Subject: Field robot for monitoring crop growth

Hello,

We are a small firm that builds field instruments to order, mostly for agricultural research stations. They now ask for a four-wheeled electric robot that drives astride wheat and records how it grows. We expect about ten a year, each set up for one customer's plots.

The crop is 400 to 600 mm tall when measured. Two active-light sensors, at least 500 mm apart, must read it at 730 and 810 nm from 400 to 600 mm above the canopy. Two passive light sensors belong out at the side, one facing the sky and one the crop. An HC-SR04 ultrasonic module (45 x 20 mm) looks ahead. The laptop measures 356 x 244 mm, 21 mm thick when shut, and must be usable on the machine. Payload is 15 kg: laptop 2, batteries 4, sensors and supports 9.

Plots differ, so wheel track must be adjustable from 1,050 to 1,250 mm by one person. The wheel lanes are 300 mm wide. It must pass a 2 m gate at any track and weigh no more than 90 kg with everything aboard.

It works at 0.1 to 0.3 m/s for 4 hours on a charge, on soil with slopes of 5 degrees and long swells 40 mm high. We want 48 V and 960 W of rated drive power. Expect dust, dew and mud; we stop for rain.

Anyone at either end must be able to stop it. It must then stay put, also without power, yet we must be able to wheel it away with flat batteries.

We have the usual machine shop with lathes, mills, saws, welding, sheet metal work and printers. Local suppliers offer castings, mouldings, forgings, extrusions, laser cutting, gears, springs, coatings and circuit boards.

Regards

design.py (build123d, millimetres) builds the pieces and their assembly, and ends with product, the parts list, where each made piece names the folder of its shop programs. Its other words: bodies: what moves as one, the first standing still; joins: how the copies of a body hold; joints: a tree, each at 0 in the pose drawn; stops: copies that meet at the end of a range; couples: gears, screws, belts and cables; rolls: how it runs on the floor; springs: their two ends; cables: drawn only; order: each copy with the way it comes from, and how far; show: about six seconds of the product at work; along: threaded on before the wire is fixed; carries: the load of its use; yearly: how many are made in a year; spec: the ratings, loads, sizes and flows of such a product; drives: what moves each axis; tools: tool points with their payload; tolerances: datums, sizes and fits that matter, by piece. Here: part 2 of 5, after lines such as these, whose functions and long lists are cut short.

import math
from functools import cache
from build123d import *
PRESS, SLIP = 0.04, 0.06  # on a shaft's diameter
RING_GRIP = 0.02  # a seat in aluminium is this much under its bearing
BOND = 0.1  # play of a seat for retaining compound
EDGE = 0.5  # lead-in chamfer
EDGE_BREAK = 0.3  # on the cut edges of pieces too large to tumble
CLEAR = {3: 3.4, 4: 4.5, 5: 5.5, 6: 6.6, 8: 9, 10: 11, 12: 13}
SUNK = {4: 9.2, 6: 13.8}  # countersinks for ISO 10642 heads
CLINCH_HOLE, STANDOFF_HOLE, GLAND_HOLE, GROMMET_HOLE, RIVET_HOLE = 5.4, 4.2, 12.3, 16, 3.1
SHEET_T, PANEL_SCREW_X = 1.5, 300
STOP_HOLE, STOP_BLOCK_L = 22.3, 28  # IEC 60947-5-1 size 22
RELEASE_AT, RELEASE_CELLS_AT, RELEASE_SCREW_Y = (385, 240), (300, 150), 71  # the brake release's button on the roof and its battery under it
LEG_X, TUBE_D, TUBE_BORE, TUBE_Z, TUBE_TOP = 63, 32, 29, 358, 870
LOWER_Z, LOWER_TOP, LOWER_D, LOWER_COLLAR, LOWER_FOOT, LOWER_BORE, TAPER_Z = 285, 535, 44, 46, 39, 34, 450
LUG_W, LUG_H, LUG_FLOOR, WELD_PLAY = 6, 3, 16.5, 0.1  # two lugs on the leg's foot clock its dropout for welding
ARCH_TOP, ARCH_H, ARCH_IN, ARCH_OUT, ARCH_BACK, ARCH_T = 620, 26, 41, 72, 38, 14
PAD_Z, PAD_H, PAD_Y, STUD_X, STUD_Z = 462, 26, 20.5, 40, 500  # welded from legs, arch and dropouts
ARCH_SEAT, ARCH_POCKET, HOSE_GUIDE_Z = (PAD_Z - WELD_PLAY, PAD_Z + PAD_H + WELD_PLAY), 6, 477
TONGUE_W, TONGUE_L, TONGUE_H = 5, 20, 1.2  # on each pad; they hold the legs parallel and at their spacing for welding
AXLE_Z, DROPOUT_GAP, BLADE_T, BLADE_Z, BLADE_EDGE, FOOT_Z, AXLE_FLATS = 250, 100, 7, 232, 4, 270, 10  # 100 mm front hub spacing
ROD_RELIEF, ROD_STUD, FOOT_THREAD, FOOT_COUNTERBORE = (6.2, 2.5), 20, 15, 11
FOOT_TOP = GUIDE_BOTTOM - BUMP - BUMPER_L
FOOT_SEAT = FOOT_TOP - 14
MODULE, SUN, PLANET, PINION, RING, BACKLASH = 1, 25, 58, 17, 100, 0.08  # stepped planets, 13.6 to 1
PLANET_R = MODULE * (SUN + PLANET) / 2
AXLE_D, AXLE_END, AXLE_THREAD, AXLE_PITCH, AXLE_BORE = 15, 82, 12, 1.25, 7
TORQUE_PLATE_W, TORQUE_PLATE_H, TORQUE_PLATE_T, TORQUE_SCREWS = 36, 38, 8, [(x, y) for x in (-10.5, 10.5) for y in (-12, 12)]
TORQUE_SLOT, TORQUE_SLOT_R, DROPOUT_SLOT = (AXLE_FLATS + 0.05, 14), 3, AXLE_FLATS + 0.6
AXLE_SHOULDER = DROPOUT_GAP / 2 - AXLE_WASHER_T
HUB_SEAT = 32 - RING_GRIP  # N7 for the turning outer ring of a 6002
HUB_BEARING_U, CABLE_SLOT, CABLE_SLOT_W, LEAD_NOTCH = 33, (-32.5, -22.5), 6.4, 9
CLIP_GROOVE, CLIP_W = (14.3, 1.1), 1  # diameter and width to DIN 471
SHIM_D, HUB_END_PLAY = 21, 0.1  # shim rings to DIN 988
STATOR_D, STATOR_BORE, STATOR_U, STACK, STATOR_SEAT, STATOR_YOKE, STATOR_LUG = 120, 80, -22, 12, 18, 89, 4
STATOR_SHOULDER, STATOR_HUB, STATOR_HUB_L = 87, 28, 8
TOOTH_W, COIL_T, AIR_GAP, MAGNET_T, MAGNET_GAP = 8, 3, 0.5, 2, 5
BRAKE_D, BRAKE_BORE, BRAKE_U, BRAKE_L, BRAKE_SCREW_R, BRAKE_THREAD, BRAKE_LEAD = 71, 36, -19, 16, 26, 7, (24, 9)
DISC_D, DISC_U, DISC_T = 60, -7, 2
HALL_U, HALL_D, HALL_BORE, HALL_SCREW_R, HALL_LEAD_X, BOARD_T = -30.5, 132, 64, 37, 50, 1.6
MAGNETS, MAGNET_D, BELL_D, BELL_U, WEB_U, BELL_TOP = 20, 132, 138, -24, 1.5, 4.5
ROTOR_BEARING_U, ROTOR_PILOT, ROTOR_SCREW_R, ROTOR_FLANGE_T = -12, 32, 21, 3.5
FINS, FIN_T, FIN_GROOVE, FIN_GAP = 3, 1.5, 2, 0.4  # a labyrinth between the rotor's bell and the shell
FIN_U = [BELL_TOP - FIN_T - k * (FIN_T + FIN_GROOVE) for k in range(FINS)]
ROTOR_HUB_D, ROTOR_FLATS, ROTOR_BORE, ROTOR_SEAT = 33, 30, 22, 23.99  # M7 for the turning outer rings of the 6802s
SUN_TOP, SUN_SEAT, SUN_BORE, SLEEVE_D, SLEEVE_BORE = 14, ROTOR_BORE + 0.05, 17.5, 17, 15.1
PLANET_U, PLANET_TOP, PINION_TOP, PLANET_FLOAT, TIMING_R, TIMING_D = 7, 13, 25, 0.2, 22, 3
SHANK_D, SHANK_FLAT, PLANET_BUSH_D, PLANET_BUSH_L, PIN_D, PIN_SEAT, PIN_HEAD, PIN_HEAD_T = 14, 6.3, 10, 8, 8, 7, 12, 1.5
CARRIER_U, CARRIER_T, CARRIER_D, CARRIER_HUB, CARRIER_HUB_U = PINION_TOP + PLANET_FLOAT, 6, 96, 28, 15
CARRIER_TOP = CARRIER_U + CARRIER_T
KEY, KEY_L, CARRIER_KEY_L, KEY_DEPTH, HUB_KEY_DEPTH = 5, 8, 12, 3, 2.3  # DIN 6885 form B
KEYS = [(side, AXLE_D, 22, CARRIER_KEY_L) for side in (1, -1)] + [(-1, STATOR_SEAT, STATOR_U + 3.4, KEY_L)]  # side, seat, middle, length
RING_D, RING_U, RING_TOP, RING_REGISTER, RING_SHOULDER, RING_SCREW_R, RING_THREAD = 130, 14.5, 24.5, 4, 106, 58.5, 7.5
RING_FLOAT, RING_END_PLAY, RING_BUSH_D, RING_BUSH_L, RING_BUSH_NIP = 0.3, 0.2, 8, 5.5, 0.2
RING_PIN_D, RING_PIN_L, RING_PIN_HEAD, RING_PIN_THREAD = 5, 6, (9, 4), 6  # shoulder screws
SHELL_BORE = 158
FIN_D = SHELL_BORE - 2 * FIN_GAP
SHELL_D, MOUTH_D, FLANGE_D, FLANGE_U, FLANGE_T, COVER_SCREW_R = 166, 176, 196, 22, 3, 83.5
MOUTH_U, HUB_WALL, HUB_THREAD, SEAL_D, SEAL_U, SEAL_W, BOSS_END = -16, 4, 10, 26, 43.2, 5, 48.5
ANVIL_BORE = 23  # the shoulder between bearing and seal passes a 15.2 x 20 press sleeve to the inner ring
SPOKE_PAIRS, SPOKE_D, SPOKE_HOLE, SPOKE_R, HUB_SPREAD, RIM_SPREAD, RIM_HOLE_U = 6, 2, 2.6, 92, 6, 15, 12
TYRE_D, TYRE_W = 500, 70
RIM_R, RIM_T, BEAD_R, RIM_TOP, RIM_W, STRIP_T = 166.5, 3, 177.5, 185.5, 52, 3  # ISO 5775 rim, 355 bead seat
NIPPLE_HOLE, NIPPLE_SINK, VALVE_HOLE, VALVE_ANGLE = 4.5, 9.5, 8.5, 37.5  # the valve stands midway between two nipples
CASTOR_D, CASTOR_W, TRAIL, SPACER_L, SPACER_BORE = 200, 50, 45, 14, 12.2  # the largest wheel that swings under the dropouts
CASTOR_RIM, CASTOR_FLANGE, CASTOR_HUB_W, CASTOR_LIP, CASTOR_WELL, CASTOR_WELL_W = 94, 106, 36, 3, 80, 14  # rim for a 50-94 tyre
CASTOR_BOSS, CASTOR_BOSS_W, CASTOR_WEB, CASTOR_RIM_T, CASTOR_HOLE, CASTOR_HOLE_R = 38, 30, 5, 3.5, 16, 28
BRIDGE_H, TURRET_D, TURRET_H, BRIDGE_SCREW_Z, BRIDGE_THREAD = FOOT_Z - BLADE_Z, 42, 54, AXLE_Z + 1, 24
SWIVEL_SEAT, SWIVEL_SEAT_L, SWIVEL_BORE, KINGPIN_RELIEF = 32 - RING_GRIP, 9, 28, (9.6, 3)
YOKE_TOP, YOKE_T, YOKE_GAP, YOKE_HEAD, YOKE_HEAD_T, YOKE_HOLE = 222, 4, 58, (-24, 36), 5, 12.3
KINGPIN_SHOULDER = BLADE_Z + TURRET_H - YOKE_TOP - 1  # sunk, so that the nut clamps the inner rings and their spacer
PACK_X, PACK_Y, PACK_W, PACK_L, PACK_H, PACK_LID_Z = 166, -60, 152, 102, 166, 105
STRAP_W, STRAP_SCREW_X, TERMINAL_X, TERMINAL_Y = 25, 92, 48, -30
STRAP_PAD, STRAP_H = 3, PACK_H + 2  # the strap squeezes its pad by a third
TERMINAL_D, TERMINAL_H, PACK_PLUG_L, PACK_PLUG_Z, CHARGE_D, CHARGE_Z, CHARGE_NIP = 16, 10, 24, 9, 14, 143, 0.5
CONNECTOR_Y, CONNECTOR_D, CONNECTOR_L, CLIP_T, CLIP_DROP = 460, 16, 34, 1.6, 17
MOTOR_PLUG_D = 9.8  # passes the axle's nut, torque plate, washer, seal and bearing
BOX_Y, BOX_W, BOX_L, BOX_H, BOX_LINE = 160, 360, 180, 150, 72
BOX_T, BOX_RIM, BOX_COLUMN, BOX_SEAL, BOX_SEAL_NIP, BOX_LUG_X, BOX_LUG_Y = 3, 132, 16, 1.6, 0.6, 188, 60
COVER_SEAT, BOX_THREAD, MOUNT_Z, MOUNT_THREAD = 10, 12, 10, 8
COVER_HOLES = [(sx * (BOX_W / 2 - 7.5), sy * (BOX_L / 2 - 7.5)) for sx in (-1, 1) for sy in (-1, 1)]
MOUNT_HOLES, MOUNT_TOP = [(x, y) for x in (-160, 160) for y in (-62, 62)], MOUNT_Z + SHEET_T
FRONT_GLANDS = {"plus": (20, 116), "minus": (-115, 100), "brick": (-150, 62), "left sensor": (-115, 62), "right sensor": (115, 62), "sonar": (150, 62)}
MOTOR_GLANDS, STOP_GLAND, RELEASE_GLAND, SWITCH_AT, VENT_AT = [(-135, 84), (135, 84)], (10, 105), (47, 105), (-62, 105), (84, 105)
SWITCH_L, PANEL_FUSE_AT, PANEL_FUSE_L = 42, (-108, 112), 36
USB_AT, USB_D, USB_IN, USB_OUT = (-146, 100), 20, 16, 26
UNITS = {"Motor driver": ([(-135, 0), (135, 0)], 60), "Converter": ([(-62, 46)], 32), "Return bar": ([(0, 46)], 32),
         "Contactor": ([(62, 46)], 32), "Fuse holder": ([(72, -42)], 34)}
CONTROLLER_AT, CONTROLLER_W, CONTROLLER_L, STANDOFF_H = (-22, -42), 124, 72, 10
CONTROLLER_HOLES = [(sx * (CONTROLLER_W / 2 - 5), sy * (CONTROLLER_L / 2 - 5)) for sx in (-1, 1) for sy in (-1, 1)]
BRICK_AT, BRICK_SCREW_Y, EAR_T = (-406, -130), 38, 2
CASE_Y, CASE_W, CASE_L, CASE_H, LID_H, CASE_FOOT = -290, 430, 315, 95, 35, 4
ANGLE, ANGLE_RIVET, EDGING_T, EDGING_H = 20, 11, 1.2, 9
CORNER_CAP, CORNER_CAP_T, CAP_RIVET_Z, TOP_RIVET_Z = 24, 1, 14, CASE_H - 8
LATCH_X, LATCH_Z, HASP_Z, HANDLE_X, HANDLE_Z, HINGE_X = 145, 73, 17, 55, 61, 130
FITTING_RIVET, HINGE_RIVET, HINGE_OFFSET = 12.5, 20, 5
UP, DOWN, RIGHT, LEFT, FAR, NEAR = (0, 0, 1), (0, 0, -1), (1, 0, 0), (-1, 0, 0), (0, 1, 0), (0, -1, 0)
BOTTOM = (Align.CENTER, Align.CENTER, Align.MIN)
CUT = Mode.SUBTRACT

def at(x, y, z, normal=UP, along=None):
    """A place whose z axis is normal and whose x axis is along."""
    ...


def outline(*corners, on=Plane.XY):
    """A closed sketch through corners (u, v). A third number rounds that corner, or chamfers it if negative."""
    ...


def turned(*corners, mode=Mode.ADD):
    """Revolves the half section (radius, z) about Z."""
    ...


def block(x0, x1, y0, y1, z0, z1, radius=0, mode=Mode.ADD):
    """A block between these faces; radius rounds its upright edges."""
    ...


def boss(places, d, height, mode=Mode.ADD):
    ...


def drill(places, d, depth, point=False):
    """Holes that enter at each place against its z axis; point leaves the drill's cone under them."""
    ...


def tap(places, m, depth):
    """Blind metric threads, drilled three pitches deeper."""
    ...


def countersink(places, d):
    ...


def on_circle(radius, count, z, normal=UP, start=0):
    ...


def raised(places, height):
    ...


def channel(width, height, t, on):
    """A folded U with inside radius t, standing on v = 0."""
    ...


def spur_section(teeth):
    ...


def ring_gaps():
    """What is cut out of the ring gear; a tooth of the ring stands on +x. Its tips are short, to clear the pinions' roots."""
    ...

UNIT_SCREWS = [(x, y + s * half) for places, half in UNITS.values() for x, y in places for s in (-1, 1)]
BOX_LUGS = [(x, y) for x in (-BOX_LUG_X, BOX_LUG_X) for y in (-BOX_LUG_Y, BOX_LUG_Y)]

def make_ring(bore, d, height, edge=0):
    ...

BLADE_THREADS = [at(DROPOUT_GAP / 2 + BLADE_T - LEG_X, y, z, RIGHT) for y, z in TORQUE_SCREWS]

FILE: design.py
def make_dropout():
    """z = 0 is the axle; the blade stands on the -x side of the leg's axis, and is tapped for a torque plate."""
    z = lambda height: height - AXLE_Z
    r, spigot, inner = LOWER_FOOT / 2, LOWER_BORE / 2 - 0.2, DROPOUT_GAP / 2 - LEG_X
    slot = DROPOUT_SLOT / 2
    with BuildPart() as dropout:
        turned((0, z(BLADE_Z)), (r, z(BLADE_Z), -BLADE_EDGE), (r, z(LOWER_Z)), (spigot, z(LOWER_Z)), (spigot, z(FOOT_TOP), -1), (0, z(FOOT_TOP)))
        block(-r, inner, -r, r, z(BLADE_Z), z(FOOT_Z), mode=CUT)
        block(inner + BLADE_T, r, -r, r, z(BLADE_Z), z(FOOT_Z), mode=CUT)
        extrude(outline((-slot, z(BLADE_Z)), (slot, z(BLADE_Z)), (slot, AXLE_THREAD / 2, 3), (-slot, AXLE_THREAD / 2, 3), on=Plane.YZ), -r, dir=RIGHT, mode=CUT)
        w, low = (LUG_W + WELD_PLAY) / 2, z(LOWER_Z - LUG_H - 2)
        for s in (-1, 1):  # notches for the leg's lugs
            extrude(outline((-w, low, 2), (w, low, 2), (w, z(FOOT_TOP)), (-w, z(FOOT_TOP)), on=Plane.YZ.offset(s * LUG_FLOOR)), r, dir=(s, 0, 0), mode=CUT)
        drill([at(0, 0, z(FOOT_TOP))], CLEAR[6], FOOT_TOP - FOOT_Z)
        drill([at(0, 0, z(FOOT_SEAT))], FOOT_COUNTERBORE, FOOT_SEAT - FOOT_Z)
        drill(BLADE_THREADS, 4, BLADE_T)
    return dropout.part


def arch_plan():
    """The arch seen from the front, from the pads' lower edge up."""
    v = lambda height: height - PAD_Z
    spring, shoulder = v(ARCH_TOP - ARCH_H - ARCH_IN), v(ARCH_TOP - ARCH_OUT)
    with BuildSketch() as plan:
        with BuildLine():
            ThreePointArc((-ARCH_OUT, shoulder), (0, v(ARCH_TOP)), (ARCH_OUT, shoulder))
            ThreePointArc((-ARCH_IN, spring), (0, v(ARCH_TOP - ARCH_H)), (ARCH_IN, spring))
            for s in (-1, 1):
                FilletPolyline((s * ARCH_IN, spring), (s * ARCH_IN, v(STUD_Z - 8)), (s * (2 * LEG_X - ARCH_OUT), PAD_H - 6), (s * (2 * LEG_X - ARCH_OUT), 0),
                               (s * ARCH_OUT, 0), (s * ARCH_OUT, shoulder), radius=5)
        make_face()
        with Locations((-STUD_X, v(STUD_Z)), (STUD_X, v(STUD_Z))):
            Circle(8)
        fillet([p for p in plan.vertices() if abs(p.X) < ARCH_IN + 6 and abs(math.hypot(abs(p.X) - STUD_X, p.Y - v(STUD_Z)) - 8) < 0.01
                and abs(p.Y - v(STUD_Z)) > 1], 5)
    return plan.sketch


def make_arch():
    """Lies on its back: z = 0 is the face away from the legs, the two pads stand highest."""
    middle = ARCH_TOP - ARCH_OUT - PAD_Z
    with BuildPart() as arch:
        extrude(arch_plan(), ARCH_BACK - PAD_Y, dir=UP)
        block(-ARCH_OUT, ARCH_OUT, PAD_H, ARCH_TOP, ARCH_T, ARCH_BACK, mode=CUT)
        with BuildSketch(Plane.XY.offset(ARCH_T)):
            with BuildLine():
                web = CenterArc((0, middle), ARCH_OUT - ARCH_H / 2 + 1, 10, 160)
            SlotArc(web, 12)
        extrude(amount=-ARCH_POCKET, mode=CUT)
        with BuildSketch(Plane.XY.offset(ARCH_BACK - PAD_Y)):
            with Locations((-LEG_X, PAD_H / 2), (LEG_X, PAD_H / 2)):
                SlotOverall(TONGUE_L, TONGUE_W, rotation=90)
        extrude(amount=TONGUE_H)
        drill([at(s * STUD_X, STUD_Z - PAD_Z, ARCH_T) for s in (-1, 1)], 8, ARCH_T)
    return arch.part


def make_brake_stud():
    with BuildPart() as stud:
        turned((0, -12), (4, -12, -0.6), (4, 0), (6.5, 0), (6.5, 5, -0.8), (4, 5), (4, 21, -0.5), (0, 21))
    return stud.part


def make_hose_guide():
    """Sticks on the front of a leg whose axis is z."""
    r = LOWER_D / 2
    with BuildPart() as guide:
        block(-10, 10, -r - 10, -r + 4, -7, 7, radius=4)
        drill([at(0, 0, 7)], LOWER_D, 14)
        drill([at(0, -r - 5, 7)], 6.6, 14)
        block(-2.5, 2.5, -r - 10, -r - 5, -7, 7, mode=CUT)  # the cable is pressed in and out here
    return guide.part


# ================================================================ hub motor and driving wheel
KEY_PLACES = [at(side * (seat / 2 - KEY_DEPTH), 0, u, (side, 0, 0), UP) for side, seat, u, _ in KEYS]


def make_axle():
    r, end, seat = AXLE_D / 2, AXLE_THREAD / 2, (STATOR_SEAT + PRESS) / 2
    shoulder, groove, land = AXLE_SHOULDER, CLIP_GROOVE[0] / 2, CARRIER_TOP + CLIP_GROOVE[1]
    with BuildPart() as axle:
        turned((0, -AXLE_END), (end, -AXLE_END, -0.8), (end, -shoulder), (r, -shoulder, -EDGE), (r, -HUB_BEARING_U), (10, -HUB_BEARING_U), (10, STATOR_U),
               (seat, STATOR_U), (seat, ROTOR_BEARING_U, -0.3), (r, ROTOR_BEARING_U), (r, CARRIER_TOP), (groove, CARRIER_TOP), (groove, land),
               (r, land), (r, shoulder, -EDGE), (end, shoulder), (end, AXLE_END, -0.8), (0, AXLE_END))
        drill([at(0, 0, -AXLE_END, DOWN)], AXLE_BORE, AXLE_END + CABLE_SLOT[1] - 3, point=True)
        for s in (-1, 1):
            for turn in (-1, 1):
                block(turn * AXLE_FLATS / 2, turn * AXLE_D, -r, r, *sorted((s * shoulder, s * AXLE_END)), mode=CUT)
        with BuildSketch(Plane.YZ):
            with Locations((0, sum(CABLE_SLOT) / 2)):
                SlotOverall(CABLE_SLOT[1] - CABLE_SLOT[0], CABLE_SLOT_W, rotation=90)
        extrude(amount=AXLE_D, mode=CUT)
        for place, (*_, length) in zip(KEY_PLACES, KEYS):
            with BuildSketch(Plane(place)):
                SlotCenterToCenter(length, KEY)
            extrude(amount=KEY, mode=CUT)
    return axle.part


def make_key(length):
    with BuildPart() as key:
        Box(length, KEY, KEY, align=BOTTOM)
    return key.part


def make_cable_bush():
    """Grips and seals the motor's cable in the axle's mouth, z = 0."""
    with BuildPart() as bush:
        turned((3, -12), (AXLE_BORE / 2 + 0.1, -12, -0.3), (AXLE_BORE / 2 + 0.1, 0), (4.8, 0), (4.8, 2), (3.8, 4), (3, 4))
    return bush.part


def make_lead_grommet():
    """Lines the axle's cable slot; z = 0 is the axle's axis."""
    length = CABLE_SLOT[1] - CABLE_SLOT[0]
    with BuildPart() as grommet:
        with BuildSketch(Plane.XY.offset(AXLE_BORE / 2)):
            SlotOverall(length + 0.2, CABLE_SLOT_W + 0.2)
            SlotOverall(length - 1.6, CABLE_SLOT_W - 1.6, mode=CUT)
        extrude(amount=8)
    return grommet.part


BRAKE_SCREWS = on_circle(BRAKE_SCREW_R, 3, STATOR_U, DOWN, 60)


def make_stator_carrier():
    """A cup that holds the brake inside the stator. A groove takes the stator's lug, which times its teeth to the Hall board."""
    face, top, seat, cup = HALL_U + BOARD_T, STATOR_U + STACK, (STATOR_BORE - BOND) / 2, BRAKE_D / 2 + 1
    rim, hub, hub_top = STATOR_SHOULDER / 2, STATOR_HUB / 2, STATOR_U + STATOR_HUB_L
    with BuildPart() as carrier:
        turned((HALL_BORE / 2, face), (rim, face, -0.3), (rim, STATOR_U), (seat, STATOR_U), (seat, top, -EDGE), (cup, top), (cup, BRAKE_U), (hub, BRAKE_U),
               (hub, hub_top), (STATOR_SEAT / 2, hub_top), (STATOR_SEAT / 2, STATOR_U, -EDGE), (HALL_BORE / 2, STATOR_U))
        block(HALL_BORE / 2 - 3, rim + 1, -LEAD_NOTCH / 2, LEAD_NOTCH / 2, face, STATOR_U - 1, mode=CUT)  # lets the phase leads out
        block(-STATOR_SEAT / 2 - HUB_KEY_DEPTH, 0, -KEY / 2, KEY / 2, STATOR_U, hub_top, mode=CUT)
        drill([at(-STATOR_BORE / 2, 0, top)], STATOR_LUG, STACK)
        tap(on_circle(HALL_SCREW_R, 3, face, DOWN, 60), 3, 6)
        drill(BRAKE_SCREWS, CLEAR[3], BRAKE_U - STATOR_U)
        drill([at(*BRAKE_LEAD, BRAKE_U)], 4, BRAKE_U - STATOR_U)
    return carrier.part


def make_brake():
    """Coil, springs, armature and end plate; without current they clamp the disc."""
    bore, r, top, room = BRAKE_BORE / 2, BRAKE_D / 2, BRAKE_U + BRAKE_L, DISC_D / 2 + 0.5
    with BuildPart() as brake:
        turned((bore, BRAKE_U), (r, BRAKE_U, -EDGE), (r, top, -EDGE), (bore, top), (bore, DISC_U + DISC_T + 0.1), (room, DISC_U + DISC_T + 0.1),
               (room, DISC_U - 0.1), (bore, DISC_U - 0.1))
        drill(raised(BRAKE_SCREWS, STATOR_U - BRAKE_U), 3, BRAKE_THREAD)
    return brake.part


def make_brake_disc():
    """Slides on the two flats of the rotor's hub."""
    with BuildPart() as disc:
        with BuildSketch(Plane.XY.offset(DISC_U)):
            Circle(DISC_D / 2)
            with BuildSketch(mode=CUT):
                Circle(ROTOR_HUB_D / 2 + 0.1)
                Rectangle(DISC_D, ROTOR_FLATS + 0.1, mode=Mode.INTERSECT)
        extrude(amount=DISC_T)
    return disc.part


def make_stator():
    with BuildPart() as stator:
        with BuildSketch(Plane.XY.offset(STATOR_U)):
            Circle(STATOR_D / 2)
            Circle(STATOR_D / 2 - 3, mode=CUT)
            with PolarLocations(STATOR_D / 2, 18, 10):
                Rectangle(10, 2.5, mode=CUT)
            Circle(STATOR_YOKE / 2)
            with PolarLocations((STATOR_YOKE + STATOR_D) / 4 - 1.5, 18):
                Rectangle((STATOR_D - STATOR_YOKE) / 2, TOOTH_W)
            Circle(STATOR_BORE / 2, mode=CUT)
            with Locations((-STATOR_BORE / 2, 0)):
                Circle((STATOR_LUG - BOND) / 2)
        extrude(amount=STACK)
    return stator.part


def make_winding():
    root = STATOR_YOKE / 2 + 0.5
    with BuildPart() as winding:
        with BuildSketch(Plane.YZ.offset(root)):
            with Locations((0, STATOR_U + STACK / 2)):
                RectangleRounded(TOOTH_W + 2 * COIL_T, STACK + 8, 4)
                Rectangle(TOOTH_W, STACK, mode=CUT)
        one = extrude(amount=STATOR_D / 2 - 4 - root)
        add([one.rotate(Axis.Z, 20 * k) for k in range(1, 18)])
        turned((root - 1, STATOR_U - 4.2), (root + 3, STATOR_U - 4.2), (root + 3, STATOR_U - 1.5), (root - 1, STATOR_U - 1.5))  # the links between the coils
    return winding.part


def make_magnet_ring():
    """The magnets, on the steel ring that returns their flux."""
    with BuildPart() as ring:
        with BuildSketch(Plane.XY.offset(BELL_U)):
            Circle(MAGNET_D / 2)
            Circle(STATOR_D / 2 + AIR_GAP, mode=CUT)
            with PolarLocations(STATOR_D / 2 + AIR_GAP, MAGNETS):
                Rectangle(2 * MAGNET_T, MAGNET_GAP, mode=CUT)
        extrude(amount=STACK + 3)
    return ring.part


def make_hall_board():
    with BuildPart() as board:
        turned((HALL_BORE / 2, 0), (HALL_D / 2, 0), (HALL_D / 2, BOARD_T), (HALL_BORE / 2, BOARD_T))
        drill(on_circle(HALL_SCREW_R, 3, BOARD_T, start=60), 3.2, BOARD_T)
    return board.part


def make_rotor_bell():
    """The gears run in 12 g of NLGI 2 lithium-complex EP grease. The bell's closed web, its fins and the two sealed rotor bearings
    shut them off from the magnets and the dry brake; what reaches the fins is flung outward, away from the brake."""
    seat, shoulder = (MAGNET_D + BOND) / 2, BELL_U + STACK + 3
    with BuildPart() as bell:
        turned((seat, BELL_U, -EDGE), (BELL_D / 2, BELL_U), (BELL_D / 2, BELL_TOP), (ROTOR_PILOT / 2, BELL_TOP), (ROTOR_PILOT / 2, WEB_U, -EDGE),
               (seat - 2, WEB_U, 2), (seat - 2, shoulder), (seat, shoulder))
        for u in FIN_U:
            turned((BELL_D / 2, u), (FIN_D / 2, u), (FIN_D / 2, u + FIN_T), (BELL_D / 2, u + FIN_T))
        screws = on_circle(ROTOR_SCREW_R, 3, BELL_TOP, start=60)
        drill(screws, CLEAR[4], BELL_TOP - WEB_U)
        countersink(screws, SUNK[4])
    return bell.part


def make_rotor_hub():
    """Its two flats drive the brake's disc."""
    r, pilot, flange, under = ROTOR_HUB_D / 2, (ROTOR_PILOT - SLIP / 2) / 2, ROTOR_SCREW_R + 5, WEB_U - ROTOR_FLANGE_T
    with BuildPart() as hub:
        turned((ROTOR_SEAT / 2, ROTOR_BEARING_U, -EDGE), (r, ROTOR_BEARING_U, -EDGE), (r, under), (flange, under), (flange, WEB_U), (pilot, WEB_U), (pilot, BELL_TOP, -EDGE),
               (ROTOR_BORE / 2, BELL_TOP, -0.3), (ROTOR_BORE / 2, ROTOR_BEARING_U + 10), (ROTOR_SEAT / 2, ROTOR_BEARING_U + 10))
        for s in (-1, 1):
            block(-r, r, s * ROTOR_FLATS / 2, s * r, ROTOR_BEARING_U, under - EDGE, mode=CUT)
        drill(on_circle(ROTOR_SCREW_R, 3, WEB_U, start=60), 4, ROTOR_FLANGE_T)
    return hub.part


def make_sun_gear():
    """Pressed into the rotor's hub up to the ends of its teeth."""
    low, seat = ROTOR_BEARING_U + 10.5, SUN_SEAT / 2
    with BuildPart() as sun:
        extrude(Pos(0, 0, BELL_TOP) * spur_section(SUN), SUN_TOP - BELL_TOP, dir=UP)
        turned((0, low), (seat, low, -0.3), (seat, BELL_TOP), (0, BELL_TOP))
        drill([at(0, 0, SUN_TOP)], SUN_BORE, SUN_TOP - low)
    return sun.part


def make_axle_sleeve():
    return make_ring(SLEEVE_BORE, SLEEVE_D, CARRIER_HUB_U - ROTOR_BEARING_U - 10)


def make_planet_gear():
    """The planet's large step, which the sun drives. The flat in its bore times it to the pinion; the small hole marks the tooth in line with it."""
    with BuildPart() as planet:
        extrude(Pos(0, 0, PLANET_U) * spur_section(PLANET), PLANET_TOP - PLANET_U, dir=UP)
        with BuildSketch(Plane.XY.offset(PLANET_U)):
            Circle(SHANK_D / 2)
            with Locations((SHANK_FLAT + SHANK_D / 2, 0)):
                Rectangle(SHANK_D, SHANK_D, mode=CUT)
        extrude(amount=PLANET_TOP - PLANET_U, mode=CUT)
        drill([at(TIMING_R, 0, PLANET_TOP)], TIMING_D, PLANET_TOP - PLANET_U)
    return planet.part


def make_planet_pinion():
    """The planet's small step, which drives the ring gear. Its flat is as tight in the gear as its shank, so the two go together one way only."""
    shank = (SHANK_D + PRESS) / 2
    with BuildPart() as pinion:
        turned((0, PLANET_U), (shank, PLANET_U, -0.3), (shank, PLANET_TOP), (0, PLANET_TOP))
        block(SHANK_FLAT + PRESS / 2, SHANK_D, -shank, shank, PLANET_U, PLANET_TOP, mode=CUT)
        extrude(Pos(0, 0, PLANET_TOP) * spur_section(PINION), PINION_TOP - PLANET_TOP, dir=UP)
        drill([at(0, 0, PINION_TOP)], PLANET_BUSH_D, PINION_TOP - PLANET_U)
    return pinion.part


def planet_turn(angle):
    """The turn at which the planet at this angle meshes with both ring and sun."""
    turns = [angle - (angle * RING / 360 - 0.5 + k) * 360 / PINION for k in range(PINION)]
    return min(turns, key=lambda turn: abs((angle * SUN + (angle + 180 - turn) * PLANET + 180) % 360 - 180)) % 360


def make_planet_pin():
    """Pressed into the carrier up to its shoulder; its head keeps the planet on."""
    r, seat, neck = (PIN_D - SLIP / 2) / 2, (PIN_SEAT + PRESS) / 2, PLANET_U - PLANET_FLOAT
    with BuildPart() as pin:
        turned((0, neck - PIN_HEAD_T), (PIN_HEAD / 2, neck - PIN_HEAD_T, -0.3), (PIN_HEAD / 2, neck), (r, neck), (r, CARRIER_U), (seat, CARRIER_U),
               (seat, CARRIER_TOP, -EDGE), (0, CARRIER_TOP))
    return pin.part


def make_planet_carrier():
    bore, hub = (AXLE_D + SLIP / 2) / 2, CARRIER_HUB / 2
    with BuildPart() as carrier:
        turned((bore, CARRIER_HUB_U, -EDGE), (hub, CARRIER_HUB_U, -EDGE), (hub, CARRIER_U, 2), (CARRIER_D / 2, CARRIER_U, -EDGE), (CARRIER_D / 2, CARRIER_TOP, -EDGE),
               (bore, CARRIER_TOP))
        drill(on_circle(PLANET_R, 3, CARRIER_TOP), PIN_SEAT, CARRIER_T)
        block(-AXLE_D / 2 - HUB_KEY_DEPTH, AXLE_D / 2 + HUB_KEY_DEPTH, -KEY / 2, KEY / 2, CARRIER_HUB_U, CARRIER_TOP, mode=CUT)
    return carrier.part


RING_THREADS = on_circle(RING_SCREW_R, 6, RING_TOP, DOWN)


def make_ring_gear():
    """Drives the shell through six rubber bushes, and floats on them until the three planets share the load."""
    holes = raised(RING_THREADS, RING_TOP - RING_U)
    with BuildPart() as ring:
        turned((0, RING_U), (RING_D / 2, RING_U), (RING_D / 2, RING_TOP, -0.8), (0, RING_TOP))
        extrude(Pos(0, 0, RING_U) * ring_gaps(), RING_TOP - RING_U, dir=UP, mode=CUT)
        drill(holes, RING_BUSH_D, RING_TOP - RING_U)
        drill(holes, RING_PIN_HEAD[0] + 1, RING_TOP - RING_U - RING_PIN_L + RING_END_PLAY)
    return ring.part


def make_ring_bush():
    return make_ring(RING_PIN_D, RING_BUSH_D + RING_BUSH_NIP, RING_BUSH_L)


def make_shoulder_screw():
    """z = 0 is the shoulder."""
    r, (head, high) = RING_PIN_D / 2, RING_PIN_HEAD
    with BuildPart() as screw:
        turned((0, RING_PIN_L + high), (head / 2, RING_PIN_L + high, -0.4), (head / 2, RING_PIN_L), (r, RING_PIN_L), (r, 0), (2, 0), *shank(4, RING_PIN_THREAD))
        socket(2.5, RING_PIN_L + high, 2.5)
    return screw.part


def bearing_boss(side, wall):
    """The half section of an end's boss, from its outer wall round the lip seal and 6002 bearing to the inside.
    The bearing goes in from inside and the seal from outside, each up to the shoulder between them."""
    corners = [(20, wall), (20, 43, -1), (16.5, 43), (16.5, BOSS_END, -1), (SEAL_D / 2, BOSS_END, -EDGE), (SEAL_D / 2, SEAL_U), (ANVIL_BORE / 2, SEAL_U),
               (ANVIL_BORE / 2, HUB_BEARING_U + 9), (HUB_SEAT / 2, HUB_BEARING_U + 9), (HUB_SEAT / 2, HUB_BEARING_U, -EDGE)]
    return [(r, side * u, *edge) for r, u, *edge in corners]


def spoke_turns():
    """For each spoke: the turn that takes a pair from +x on the +z flange to its place, and its side in the pair."""
    pairs = [Rot(0, 0, 360 * (k + flange / 4) / SPOKE_PAIRS) * Rot(180 * flange, 0, 0) for flange in (0, 1) for k in range(SPOKE_PAIRS)]
    return [(pair, side) for pair in pairs for side in (-1, 1)]


def spoke_line(side):
    """The elbow of a spoke, and the point where it leaves the rim's bed."""
    polar = lambda r, angle, u: Vector(r, 0, u).rotate(Axis.Z, side * angle)
    return polar(SPOKE_R, HUB_SPREAD, FLANGE_U + FLANGE_T + 2.4), polar(RIM_R + RIM_T, RIM_SPREAD, RIM_HOLE_U)


def spoke_places():
    """z runs through the flange from the head, x toward the rim."""
    places = []
    for pair, side in spoke_turns():
        elbow, bed = spoke_line(side)
        places.append(pair * at(elbow.X, elbow.Y, FLANGE_U, UP, (bed.X - elbow.X, bed.Y - elbow.Y, 0)))
    return places


def nipple_places():
    places = []
    for pair, side in spoke_turns():
        elbow, bed = spoke_line(side)
        places.append(pair * Location(Plane(bed, z_dir=bed - elbow)))
    return places


SPOKE_HOLES = [place * Pos(0, 0, FLANGE_T) for place in spoke_places()]
HUB_THREADS = on_circle(COVER_SCREW_R, 6, -HUB_BEARING_U, DOWN, 45)


def make_hub_shell():
    r, flange, out, wall = SHELL_D / 2, FLANGE_D / 2, FLANGE_U + FLANGE_T, HUB_BEARING_U + HUB_WALL
    with BuildPart() as shell:
        turned((SHELL_BORE / 2, -HUB_BEARING_U, -0.8), (MOUTH_D / 2, -HUB_BEARING_U, -EDGE_BREAK), (MOUTH_D / 2, -out), (flange, -out, -EDGE_BREAK),
               (flange, -FLANGE_U, -EDGE_BREAK), (MOUTH_D / 2, -FLANGE_U), (MOUTH_D / 2, MOUTH_U, -EDGE_BREAK), (r, MOUTH_U), (r, FLANGE_U),
               (flange, FLANGE_U, -EDGE_BREAK), (flange, out, -EDGE_BREAK), (r, out), (r, wall, 4), *bearing_boss(1, wall),
               (RING_SHOULDER / 2, HUB_BEARING_U, 2), (RING_SHOULDER / 2, RING_TOP), (RING_D / 2 + RING_FLOAT, RING_TOP),
               (RING_D / 2 + RING_FLOAT, RING_TOP - RING_REGISTER, -EDGE), (SHELL_BORE / 2, RING_TOP - RING_REGISTER, 1))
        drill(SPOKE_HOLES, SPOKE_HOLE, FLANGE_T)
        tap(HUB_THREADS, 4, HUB_THREAD)
        tap(RING_THREADS, 4, RING_THREAD)
    return shell.part


def make_hub_cover():
    # Bedded on flange sealant
    wall, pilot = HUB_BEARING_U + HUB_WALL, (SHELL_BORE - SLIP) / 2
    with BuildPart() as cover:
        turned((pilot - 4, -HUB_BEARING_U), (pilot - 4, 3 - HUB_BEARING_U), (pilot, 3 - HUB_BEARING_U, -EDGE), (pilot, -HUB_BEARING_U),
               (MOUTH_D / 2, -HUB_BEARING_U), (MOUTH_D / 2, -wall, -EDGE), *bearing_boss(-1, wall))
        drill(raised(HUB_THREADS, HUB_WALL), CLEAR[4], HUB_WALL)
    return cover.part


def make_spoke():
    elbow, bed = spoke_line(1)
    knee = Vector(0, 0, elbow.Z - FLANGE_U)
    tip = Vector(math.hypot(bed.X - elbow.X, bed.Y - elbow.Y), 0, bed.Z - FLANGE_U)
    with BuildPart() as spoke:
        with BuildLine() as path:
            FilletPolyline((0, 0, 0), knee, tip, radius=1.9)
        with BuildSketch():
            Circle(SPOKE_D / 2)
        sweep(path=path.line)
        turned((0, 0), (2.1, 0), (2.1, -1.3, 0.8), (0, -1.3))
    return spoke.part


def make_nipple():
    with BuildPart() as nipple:
        turned((SPOKE_D / 2, -13), (2.05, -13), (2.05, -1.7), (3.25, -0.5), (3.25, 1.2, 0.8), (SPOKE_D / 2, 1.2))
    return nipple.part


def rim_section():
    """(radius, u)"""
    w = RIM_W / 2
    half = [(RIM_R, 18), (BEAD_R - 2.5, 21), (BEAD_R - 2.5, w), (RIM_TOP, w), (RIM_TOP, w - 2.5), (BEAD_R, w - 2.5), (BEAD_R, 19), (RIM_R + RIM_T, 16.5)]
    return half + [(r, -u) for r, u in reversed(half)]


VALVE_AT = Rot(0, 0, VALVE_ANGLE) * at(RIM_R + RIM_T + 0.5, 0, 0, RIGHT)


def make_rim():
    with BuildPart() as rim:
        turned(*rim_section())
        drill(raised(nipple_places(), 1), NIPPLE_HOLE, RIM_T + 2.5)
        countersink(raised(nipple_places(), 1), NIPPLE_SINK)
        drill([VALVE_AT], VALVE_HOLE, RIM_T + 1)
    return rim.part

def make_rim_strip():
    """Stretched into the rim's well, over the nipples and up to both beads, so that no air leaves by the spoke holes."""
    bed = RIM_R + RIM_T
    half = [(bed, 16.5), (BEAD_R, 19), (BEAD_R, 19.6), (BEAD_R + 1.2, 19.6), (BEAD_R + 1.2, 17.5), (bed + STRIP_T, 15.5)]
    with BuildPart() as strip:
        turned(*half, *[(r, -u) for r, u in reversed(half)])
        boss(raised(nipple_places(), -1), 6.6, 2.25, mode=CUT)
        drill([VALVE_AT * Pos(0, 0, STRIP_T)], VALVE_HOLE, STRIP_T + 1)
    return strip.part


def make_tyre():
    r, w, bead = TYRE_D / 2, TYRE_W / 2, RIM_W / 2 - 2.5
    with BuildPart() as tyre:
        with BuildSketch(Plane.XZ):
            with BuildLine():
                for s in (-1, 1):
                    Polyline((RIM_TOP + 3, s * (bead - 3)), (BEAD_R, s * (bead - 4)), (BEAD_R, s * bead), (RIM_TOP + 0.5, s * bead))
                    ThreePointArc((RIM_TOP + 0.5, s * bead), (r - 32, s * w), (r - 11, s * (w - 6)))
                    ThreePointArc((RIM_TOP + 3, s * (bead - 3)), (r - 32, s * (w - 3.5)), (r - 14, s * (w - 8.5)))
                ThreePointArc((r - 11, 6 - w), (r, 0), (r - 11, w - 6))
                ThreePointArc((r - 14, 8.5 - w), (r - 6, 0), (r - 14, w - 8.5))
            make_face()
            with Locations((r, -7), (r, 7), (r - 3.2, -17), (r - 3.2, 17)):
                Rectangle(6, 2.5, mode=CUT)
        revolve(axis=Axis.Z)
        for s in (-1, 1):  # shoulder sipes
            with Locations(*[Rot(0, 0, 12 * k + 3 * s) * at(r - 8.2, 0, s * 24.5) * Rot(0, -s * 34, 0) for k in range(30)]):
                Box(6, 5, 12, mode=CUT)
    return tyre.part


def make_valve():
    """z = 0 is the rim's bed; the stem points to the hub."""
    foot, neck = 0.5 - STRIP_T, VALVE_HOLE / 2 + 0.4
    with BuildPart() as valve:
        turned((0, foot - 3), (7, foot - 3, 1), (7, foot), (neck, foot), (neck, RIM_T + 0.3), (5.5, RIM_T + 1), (3.8, 18), (3.8, 24), (4.8, 24), (4.8, 34, 1.5), (0, 34))
    return valve.part


TORQUE_HOLES = [at(x, y, TORQUE_PLATE_T) for x, y in TORQUE_SCREWS]


def torque_plate_blank():
    with BuildPart() as blank:
        block(-TORQUE_PLATE_W / 2, TORQUE_PLATE_W / 2, -TORQUE_PLATE_H / 2, TORQUE_PLATE_H / 2, 0, TORQUE_PLATE_T, radius=6)
    return blank.part


def make_torque_plate():
    """Screwed to the dropout. Its closed slot takes the motor's reaction from the axle's flats, and keeps the wheel in the fork."""
    with BuildPart() as plate:
        add(torque_plate_blank())
        with BuildSketch():
            RectangleRounded(*TORQUE_SLOT, TORQUE_SLOT_R)
        extrude(amount=TORQUE_PLATE_T, mode=CUT)
        drill(TORQUE_HOLES, CLEAR[4], TORQUE_PLATE_T)
        countersink(TORQUE_HOLES, SUNK[4])
    return plate.part


def make_circlip():
    with BuildPart() as clip:
        turned((CLIP_GROOVE[0] / 2, 0), (9.3, 0), (9.3, CLIP_W), (CLIP_GROOVE[0] / 2, CLIP_W))
        block(-4, 4, 7.2, 11, 0, CLIP_W, radius=1.5)
        block(-0.8, 0.8, 0, 12, 0, CLIP_W, mode=CUT)
        drill([at(x, 9.2, CLIP_W) for x in (-2.4, 2.4)], 1.5, CLIP_W)
    return clip.part


def make_shim_pack():
    # Sets the wheel's end play, and passes its side thrust from the bearing's inner ring to the circlip. It is drawn as one ring
    return make_ring(AXLE_D + 0.1, SHIM_D, HUB_BEARING_U - CARRIER_TOP - CLIP_W - HUB_END_PLAY)


# ================================================================ castor
BRIDGE_SCREWS = [at(s * DROPOUT_GAP / 2, 0, BRIDGE_SCREW_Z - BLADE_Z, (s, 0, 0)) for s in (-1, 1)]
CASTOR_HOLES = on_circle(CASTOR_HOLE_R, 5, CASTOR_WEB / 2, start=18)
CASTOR_VALVE = at(0, CASTOR_WELL / 2, 0, FAR)


def make_castor_bridge():
    end, seats = DROPOUT_GAP / 2, [at(0, 0, 0, DOWN), at(0, 0, TURRET_H)]
    with BuildPart() as bridge:
        extrude(outline((-end, -14, 2), (0, -24, 22), (end, -14, 2), (end, 14, 2), (0, 24, 22), (-end, 14, 2)), BRIDGE_H, dir=UP)
        boss([Pos()], TURRET_D, TURRET_H)
        drill(seats[:1], SWIVEL_BORE, TURRET_H)
        drill(seats, SWIVEL_SEAT, SWIVEL_SEAT_L)
        countersink(seats, SWIVEL_SEAT + 2 * EDGE)
        tap(BRIDGE_SCREWS, 10, BRIDGE_THREAD)
    return bridge.part


def make_kingpin():
    """z = 0 is the top of the yoke."""
    low, high, neck, relief = BLADE_Z - YOKE_TOP, KINGPIN_SHOULDER, KINGPIN_RELIEF[0] / 2, KINGPIN_RELIEF[1]
    with BuildPart() as pin:
        turned((0, -21), (6, -21, -1.2), (6, -relief), (neck, -relief), (neck, 0), (15, 0), (15, low - 3, -EDGE), (10, low - 3), (10, low), (7.5, low), (7.5, high, -EDGE),
               (neck, high), (neck, high + relief), (6, high + relief), (6, high + 20, -1.2), (0, high + 20))
    return pin.part


def make_kingpin_spacer():
    """Faced to the distance between its bridge's two shoulders."""
    return make_ring(SLEEVE_BORE, 20, TURRET_H - 2 * SWIVEL_SEAT_L)


def make_yoke_head():
    with BuildPart() as head:
        block(-YOKE_GAP / 2, YOKE_GAP / 2, *YOKE_HEAD, 0, YOKE_HEAD_T)
        drill([at(0, 0, YOKE_HEAD_T)], YOKE_HOLE, YOKE_HEAD_T)
    return head.part


def make_yoke_cheek():
    """Lies flat: y = 0 is the yoke's top, the wheel trails toward +x."""
    axle, (front, back) = CASTOR_D / 2 - YOKE_TOP, YOKE_HEAD
    with BuildPart() as cheek:
        extrude(outline((front, 0, 2), (back, 0, 2), (back, -26, 10), (TRAIL + 20, axle - 17, 14), (TRAIL - 12, axle - 17, 14), (front, -26, 10)), YOKE_T, dir=UP)
        drill([at(TRAIL, axle, YOKE_T)], YOKE_HOLE, YOKE_T)
    return cheek.part


def make_castor_hub():
    w, r, seat, web, hub_r, hub_w = (size / 2 for size in (CASTOR_HUB_W, CASTOR_RIM, SPACER_L, CASTOR_WEB, CASTOR_BOSS, CASTOR_BOSS_W))
    well, well_w, flange, t = CASTOR_WELL / 2, CASTOR_WELL_W / 2, CASTOR_FLANGE / 2, CASTOR_RIM_T
    bore = (28 - RING_GRIP) / 2  # 6001
    half = [(12, seat), (bore, seat), (bore, hub_w, -EDGE), (hub_r, hub_w), (hub_r, web), (well - t, web), (well - t, well_w + t), (r - t, well_w + t), (r - t, w),
            (flange, w), (flange, w - CASTOR_LIP), (r, w - CASTOR_LIP), (r, well_w), (well, well_w)]
    with BuildPart() as hub:
        turned(*half, *[(r, -u, *edge) for r, u, *edge in reversed(half)])
        drill(CASTOR_HOLES, CASTOR_HOLE, CASTOR_WEB)
        drill([CASTOR_VALVE], VALVE_HOLE, well - CASTOR_HOLE_R)
    return hub.part


def castor_casing(wall, tread):
    """The section that the castor's tyre shuts in above the rim, so far inside its flanks and its tread."""
    r, w, bead, lip = CASTOR_D / 2 - tread, CASTOR_W / 2 - wall, CASTOR_HUB_W / 2 - CASTOR_LIP - wall, CASTOR_FLANGE / 2 + 0.5 + wall / 2
    with BuildSketch(Plane.XZ) as casing:
        with BuildLine():
            Polyline((lip, -bead), (CASTOR_RIM / 2, -bead), (CASTOR_RIM / 2, bead), (lip, bead))
            for s in (-1, 1):
                ThreePointArc((lip, s * bead), ((CASTOR_D - CASTOR_W) / 2, s * w), (r - 5, s * (w - 10)))
            ThreePointArc((r - 5, 10 - w), (r, 0), (r - 5, w - 10))
        make_face()
    return casing.sketch


def make_castor_tyre():
    """Run at 1.5 bar, so that an edge sinks into it."""
    r = CASTOR_D / 2
    with BuildPart() as tyre:
        revolve(castor_casing(0, 0), Axis.Z)
        revolve(castor_casing(3, 5), Axis.Z, mode=CUT)
        for u, floor in ((-10.5, r - 4), (-3.5, r - 2), (3.5, r - 2), (10.5, r - 4)):  # between the ribs
            turned((floor, u - 1), (r + 1, u - 1), (r + 1, u + 1), (floor, u + 1), mode=CUT)
    return tyre.part


def make_castor_tube():
    """Its bent valve comes out sideways through a hole of the web."""
    rim, well, well_w, bead = CASTOR_RIM / 2, CASTOR_WELL / 2, CASTOR_WELL_W / 2, CASTOR_HUB_W / 2 - CASTOR_LIP - 3
    with BuildPart() as tube:
        revolve(castor_casing(3, 5), Axis.Z)
        revolve(castor_casing(4, 6), Axis.Z, mode=CUT)
        half = [(well, well_w), (rim, well_w), (rim, bead), (rim + 1, bead), (rim + 1, well_w - 1), (well + 1, well_w - 1)]
        turned(*half, *[(r, -u) for r, u in reversed(half)])
        with BuildLine() as stem:
            FilletPolyline((0, well + 0.5, 0), (0, CASTOR_HOLE_R, 0), (0, CASTOR_HOLE_R, CASTOR_HUB_W / 2), radius=5)
        with BuildSketch(Plane(CASTOR_VALVE).offset(0.5)):
            Circle(3)
        sweep(path=stem.line)
        boss([Pos(0, CASTOR_HOLE_R, CASTOR_BOSS_W / 2)], 9, 10)
    return tube.part


def make_castor_spacer():
    return make_ring(SPACER_BORE, 17, SPACER_L, 0.3)


# ================================================================ power and control
def make_pack_case():
    with BuildPart() as case:
        block(-PACK_W / 2 + 3, PACK_W / 2 - 3, -PACK_L / 2 + 3, PACK_L / 2 - 3, 0, PACK_LID_Z, radius=10)
        fillet(case.faces().sort_by(Axis.Z)[0].edges(), 3)
    return case.part


CHARGE_AT = at(0, -PACK_L / 2 - 1, CHARGE_Z, NEAR)


def make_pack_lid():
    w, l = PACK_W / 2, PACK_L / 2
    with BuildPart() as lid:
        block(-w, w, -l, l, PACK_LID_Z, PACK_LID_Z + 18, radius=12)
        block(2 - w, w - 2, 2 - l, l - 2, PACK_LID_Z + 18, PACK_H, radius=11)
        fillet(lid.faces().sort_by(Axis.Z)[-1].edges(), 6)
        extrude(outline((-44, PACK_H), (-36, PACK_H + 11, 4), (36, PACK_H + 11, 4), (44, PACK_H), on=Plane.XZ.offset(-20)), 14, dir=FAR)  # grip
        sockets = [Pos(s * TERMINAL_X, TERMINAL_Y, PACK_H) for s in (-1, 1)]
        boss(sockets, TERMINAL_D, TERMINAL_H)
        drill(raised(sockets, TERMINAL_H), 7, TERMINAL_H)  # the contacts lie at the bottom, out of a finger's reach
        boss([Pos(57, 27, PACK_H)], 16, 4)  # cap of the pack's own fuse
        boss(raised([CHARGE_AT], -4), CHARGE_D + 8, 4)
        drill([CHARGE_AT], CHARGE_D, 12)
        for s in (-1, 1):  # lid clasps
            block(s * 45 - 12, s * 45 + 12, -l - 1.5, 3 - l, PACK_LID_Z + 4, PACK_LID_Z + 36)
    return lid.part


def make_pack_plug():
    """Pushed over the socket's collar, which it seals; the lead leaves toward +x."""
    with BuildPart() as plug:
        turned((0, 0), (TERMINAL_D / 2 + 2, 0), (TERMINAL_D / 2 + 2, TERMINAL_H + 6, 2), (0, TERMINAL_H + 6))
        boss([at(0, 0, PACK_PLUG_Z, RIGHT)], 9, PACK_PLUG_L)
        boss([Pos()], TERMINAL_D - PRESS, TERMINAL_H, mode=CUT)
        boss([Pos(0, 0, 1)], 5.7, TERMINAL_H)
    return plug.part


def make_charge_cap():
    with BuildPart() as cap:
        turned((0, -7), (CHARGE_D / 2 + CHARGE_NIP, -7, -0.8), (CHARGE_D / 2 + CHARGE_NIP, 0), (CHARGE_D / 2 + 4, 0), (CHARGE_D / 2 + 4, 3, 1.5), (0, 3))
        drill([at(0, 0, -7, DOWN)], CHARGE_D - 2.6, 7)
        block(-4, 4, -CHARGE_D / 2 - 10, 0, 0.5, 2.5, radius=3)
    return cap.part


def make_pack_tray():
    with BuildPart() as base:
        extrude(channel(PACK_L - 5 + 2 * SHEET_T, 11, SHEET_T, Plane.YZ), PACK_W / 2, both=True)
        block(-STRAP_SCREW_X - 8, STRAP_SCREW_X + 8, -STRAP_W / 2, STRAP_W / 2, 0, SHEET_T, radius=2)
        drill([at(s * STRAP_SCREW_X, 0, SHEET_T) for s in (-1, 1)], CLEAR[4], SHEET_T)
    return base.part


def make_pack_strap():
    t, w, end = SHEET_T, PACK_W / 2 + 0.5, STRAP_SCREW_X + 8
    half = [(w, STRAP_H, t), (w, 0, 2 * t), (end, 0), (end, t), (w + t, t, t), (w + t, STRAP_H + t, 2 * t)]
    with BuildPart() as strap:
        extrude(outline(*half, *[(-x, z, *edge) for x, z, *edge in reversed(half)], on=Plane.XZ), STRAP_W / 2, both=True)
        drill([at(s * STRAP_SCREW_X, 0, t) for s in (-1, 1)], CLEAR[4], t)
    return strap.part


def make_strap_pad():
    with BuildPart() as pad:
        block(12 - PACK_W / 2, PACK_W / 2 - 12, -STRAP_W / 2, STRAP_W / 2, 0, STRAP_PAD, radius=3)
    return pad.part


def box_room(grow, z):
    """The inside of the control box between its corner columns, grown by so much."""
    x, y = BOX_W / 2 - BOX_T + grow, BOX_L / 2 - BOX_T + grow
    u, v = BOX_W / 2 - BOX_COLUMN + grow, BOX_L / 2 - BOX_COLUMN + grow
    corner = [(x, v, 2 + grow), (u, v, 5 - grow), (u, y, 2 + grow)]
    half = corner + [(-a, b, r) for a, b, r in reversed(corner)]
    return outline(*half, *[(-a, -b, r) for a, b, r in half], on=Plane.XY.offset(z))


def seal_track():
    with BuildSketch() as track:
        add(box_room((BOX_T + BOX_SEAL) / 2, 0))
        add(box_room((BOX_T - BOX_SEAL) / 2, 0), mode=CUT)
    return track.sketch


def on_wall(side, x, z):
    return at(x, side * BOX_L / 2, z, (0, side, 0))


BOX_GLANDS = [on_wall(-1, *place) for place in FRONT_GLANDS.values()] + [on_wall(1, *place) for place in (*MOTOR_GLANDS, STOP_GLAND, RELEASE_GLAND)]
BOX_THREADS = [((x, y, BOX_RIM), BOX_THREAD) for x, y in COVER_HOLES] + [((x, y, MOUNT_Z), MOUNT_THREAD) for x, y in MOUNT_HOLES]


def make_control_box():
    with BuildPart() as box:
        for low, high, sunk in ((0, BOX_LINE, 0), (BOX_LINE, BOX_LINE + 2, 0.6), (BOX_LINE + 2, BOX_RIM, 0)):  # a seam line runs round it
            block(sunk - BOX_W / 2, BOX_W / 2 - sunk, sunk - BOX_L / 2, BOX_L / 2 - sunk, low, high, radius=6 - sunk)
        for y in (-BOX_LUG_Y, BOX_LUG_Y):
            block(-BOX_LUG_X - 7, BOX_LUG_X + 7, y - 9, y + 9, 0, BOX_T, radius=5)
        extrude(box_room(0, BOX_T), BOX_RIM, dir=UP, mode=CUT)
        boss([Pos(x, y, BOX_T) for x, y in MOUNT_HOLES], 11, MOUNT_Z - BOX_T)
        for point, depth in BOX_THREADS:
            drill([at(*point)], 4, depth)
        drill([at(x, y, BOX_T) for x, y in BOX_LUGS], 5.5, BOX_T)
        drill(BOX_GLANDS + [on_wall(1, *PANEL_FUSE_AT), on_wall(1, *VENT_AT)], GLAND_HOLE, BOX_T)
        drill([on_wall(1, *SWITCH_AT)], STOP_HOLE, BOX_T)
        drill([on_wall(-1, *USB_AT)], USB_D + 0.3, BOX_T)
    return box.part


def make_box_cover():
    """z = 0 is the box's rim. Its screws stand outside the seal."""
    top = BOX_H - BOX_RIM
    with BuildPart() as cover:
        block(-BOX_W / 2, BOX_W / 2, -BOX_L / 2, BOX_L / 2, 0, top, radius=6)
        fillet(cover.faces().sort_by(Axis.Z)[-1].edges(), 2)
        extrude(box_room(0, 0), top - BOX_T, dir=UP, mode=CUT)
        extrude(seal_track(), BOX_SEAL, dir=UP, mode=CUT)
        screws = [at(x, y, top) for x, y in COVER_HOLES]
        drill(screws, CLEAR[4], top)
        drill(screws, 8, top - COVER_SEAT)
    return cover.part


def make_box_seal():
    """Foamed into the cover's groove; the rim squeezes it by a quarter."""
    with BuildPart() as seal:
        extrude(Pos(0, 0, -BOX_SEAL_NIP) * seal_track(), BOX_SEAL + BOX_SEAL_NIP, dir=UP)
    return seal.part


def make_mounting_plate():
    with BuildPart() as plate:
        extrude(box_room(-1.5, 0), SHEET_T, dir=UP)
        drill([at(x, y, SHEET_T) for x, y in MOUNT_HOLES], 5, SHEET_T)
        drill([at(x, y, SHEET_T) for x, y in UNIT_SCREWS], CLINCH_HOLE, SHEET_T)
        drill([at(CONTROLLER_AT[0] + x, CONTROLLER_AT[1] + y, SHEET_T) for x, y in CONTROLLER_HOLES], STANDOFF_HOLE, SHEET_T)
    return plate.part


def make_vent():
    with BuildPart() as vent:
        hexagon(17, 5)
        turned((0, -10), (6, -10, -EDGE), (6, 5), (7.5, 5), (7.5, 7.5, 1.5), (0, 7.5))
        drill([at(0, 0, -10, DOWN)], 6, 14)
    return vent.part


def make_usb_socket():
    r = USB_D / 2
    with BuildPart() as usb:
        turned((0, -USB_IN), (r, -USB_IN, -0.8), (r, 0), (r + 3, 0), (r + 3, 3, -EDGE), (r + 1, 3), (r + 1, 16, -1), (4, USB_OUT), (0, USB_OUT))
    return usb.part


def make_controller_board():
    with BuildPart() as board:
        block(-CONTROLLER_W / 2, CONTROLLER_W / 2, -CONTROLLER_L / 2, CONTROLLER_L / 2, 0, BOARD_T)
        drill([at(x, y, BOARD_T) for x, y in CONTROLLER_HOLES], 3.2, BOARD_T)
    return board.part


def eared(width, length, height, screw_y, radius=3):
    """A bought unit's case with a fixing ear at each end."""
    block(-width / 2, width / 2, -length / 2, length / 2, 0, height, radius=radius)
    block(-8, 8, -screw_y - 6, screw_y + 6, 0, EAR_T, radius=3)
    drill([at(0, s * screw_y, EAR_T) for s in (-1, 1)], CLEAR[4], EAR_T)


def make_motor_driver():
    with BuildPart() as driver:
        eared(64, 106, 34, UNITS["Motor driver"][1])
        with Locations((0, 0, 34)):
            with GridLocations(8, 1, 7, 1):
                Box(4, 64, 16, mode=CUT)
        for s in (-1, 1):  # terminal strips: supply and signals near, phases and Halls far
            block(-26, 26, s * 42 - 6, s * 42 + 6, 34, 42)
    return driver.part


def make_converter():
    with BuildPart() as converter:
        eared(52, 50, 24, UNITS["Converter"][1])
        with Locations((0, 0, 24)):
            with GridLocations(7, 1, 6, 1):
                Box(3, 30, 8, mode=CUT)
    return converter.part


def make_return_bar():
    with BuildPart() as bar:
        eared(22, 50, 14, UNITS["Return bar"][1])
        boss([Pos(0, y, 14) for y in (-18, -9, 0, 9, 18)], 6, 8)
    return bar.part


def make_contactor():
    with BuildPart() as contactor:
        eared(44, 48, 8, UNITS["Contactor"][1])
        boss([Pos(0, 0, 8)], 42, 44)
        boss([Pos(x, 0, 52) for x in (-11, 11)], 8, 10)
    return contactor.part


def make_fuse_holder():
    with BuildPart() as holder:
        eared(24, 54, 22, UNITS["Fuse holder"][1])
        boss([Pos(0, y, 22) for y in (-18, 18)], 8, 6)
    return holder.part


def make_laptop_converter():
    with BuildPart() as brick:
        eared(100, 60, 44, BRICK_SCREW_Y, radius=8)
        fillet(brick.faces().sort_by(Axis.Z)[-1].edges(), 5)
    return brick.part


def make_stop_button():
    with BuildPart() as button:
        turned((0, -14), (11, -14), (11, 0), (15, 0), (15, 10, -1), (9, 10), (9, 18), (20, 18), (20, 26, 3), (12, 31), (0, 32))
    return button.part


def make_release_button():
    """Its cap lies sunk in a collar, so that nothing laid on the roof presses it."""
    with BuildPart() as button:
        turned((0, -14), (11, -14), (11, 0), (14.5, 0), (14.5, 9, -1), (12, 9), (12, 6), (11, 6), (11, 7.5, 0.8), (0, 7.5))
    return button.part


def make_release_battery():
    with BuildPart() as battery:
        eared(70, 128, 22, RELEASE_SCREW_Y)
    return battery.part


def make_stop_contacts():
    with BuildPart() as contacts:
        block(-15, 15, -19, 19, 0, STOP_BLOCK_L, radius=2)
        drill([at(0, 0, 0, DOWN)], 22, 15)
    return contacts.part


def make_switch_knob():
    with BuildPart() as knob:
        turned((0, -14), (11, -14), (11, 0), (0, 0))
        block(-24, 24, -24, 24, 0, 6, radius=4)
        boss([Pos(0, 0, 6)], 34, 6)
        block(-5, 5, -19, 19, 12, 28, radius=4)
    return knob.part


def make_switch_block():
    with BuildPart() as contacts:
        block(-22, 22, -22, 22, 0, SWITCH_L, radius=4)
        drill([at(0, 0, 0, DOWN)], 22, 15)
    return contacts.part


def make_panel_fuse():
    with BuildPart() as holder:
        turned((0, -PANEL_FUSE_L), (5, -PANEL_FUSE_L), (5, -11), (6, -11), (6, 0), (8, 0), (8, 3), (6.5, 3), (6.5, 12, -1), (0, 12))
    return holder.part


def make_gland():
    with BuildPart() as gland:
        turned((3.25, -8), (6, -8), (6, 5.5), (8.4, 5.5), (8.4, 16), (6, 22), (3.25, 22))
        with BuildSketch():
            RegularPolygon(7.5, 6, major_radius=False)
            Circle(3.25, mode=CUT)
        extrude(amount=3.5)
    return gland.part


def make_connector_half(socket_side):
    """z = 0 is where the halves meet; the key on the plug's nose runs in a groove of the socket."""
    r, nose, nose_l = (CONNECTOR_D if socket_side else MOTOR_PLUG_D) / 2, MOTOR_PLUG_D / 2 - 1, 10
    with BuildPart() as half:
        turned((0, 0), (r, 0, -EDGE), (r, 20), (0.85 * r, 21), (3.8, CONNECTOR_L, 0.5), (0, CONNECTOR_L))
        if socket_side:
            drill([at(0, 0, 0, DOWN)], 2 * nose + 0.1, nose_l + 0.5)
            block(-1.1, 1.1, 0, nose + 0.7, 0, nose_l + 0.5, mode=CUT)
        else:
            turned((0, 0), (nose, 0), (nose, -nose_l, -EDGE), (0, -nose_l))
            block(-1, 1, 0, nose + 0.6, 1 - nose_l, 0)
    return half.part


def make_connector_clip():
    """z = 0 is the beam's side; the loop hangs toward +y."""
    loop = [at(-6, CLIP_DROP, CONNECTOR_D / 2 + 1, RIGHT)]
    with BuildPart() as clip:
        block(-6, 6, -7, CLIP_DROP, 0, CLIP_T)
        boss(loop, CONNECTOR_D + 2, 12)
        boss(loop, CONNECTOR_D, 12, mode=CUT)
        drill([at(0, 0, CLIP_T)], CLEAR[6], CLIP_T)
    return clip.part


def make_grommet(hole):
    r, bore, sheet = hole / 2, hole / 2 - 2.5, SHEET_T
    with BuildPart() as grommet:
        turned((bore, -2), (r + 0.7, -2, 0.6), (r + 0.7, 0), (r, 0), (r, sheet), (r + 2.5, sheet), (r + 2.5, sheet + 2, 1), (bore, sheet + 2))
    return grommet.part


# ================================================================ computer case
def corner_rivets(z):
    return [place for sx in (-1, 1) for sy in (-1, 1) for place in (
        at(sx * CASE_W / 2, sy * (CASE_L / 2 + SHEET_T - ANGLE_RIVET), z, (sx, 0, 0)),
        at(sx * (CASE_W / 2 + SHEET_T - ANGLE_RIVET), sy * CASE_L / 2, z, (0, sy, 0)))]


def fitting_rivets(x, side, z):
    return [at(s * x + offset, side * CASE_L / 2, z, (0, side, 0)) for s in (-1, 1) for offset in (-FITTING_RIVET, FITTING_RIVET)]


CAP_RIVETS = corner_rivets(CAP_RIVET_Z)
BASE_RIVETS = (corner_rivets(TOP_RIVET_Z) + fitting_rivets(LATCH_X, -1, LATCH_Z) + fitting_rivets(HANDLE_X, -1, HANDLE_Z)
               + fitting_rivets(HINGE_X, 1, CASE_H - HINGE_RIVET))
LID_RIVETS = fitting_rivets(LATCH_X, -1, HASP_Z) + fitting_rivets(HINGE_X, 1, LID_H - HINGE_RIVET)
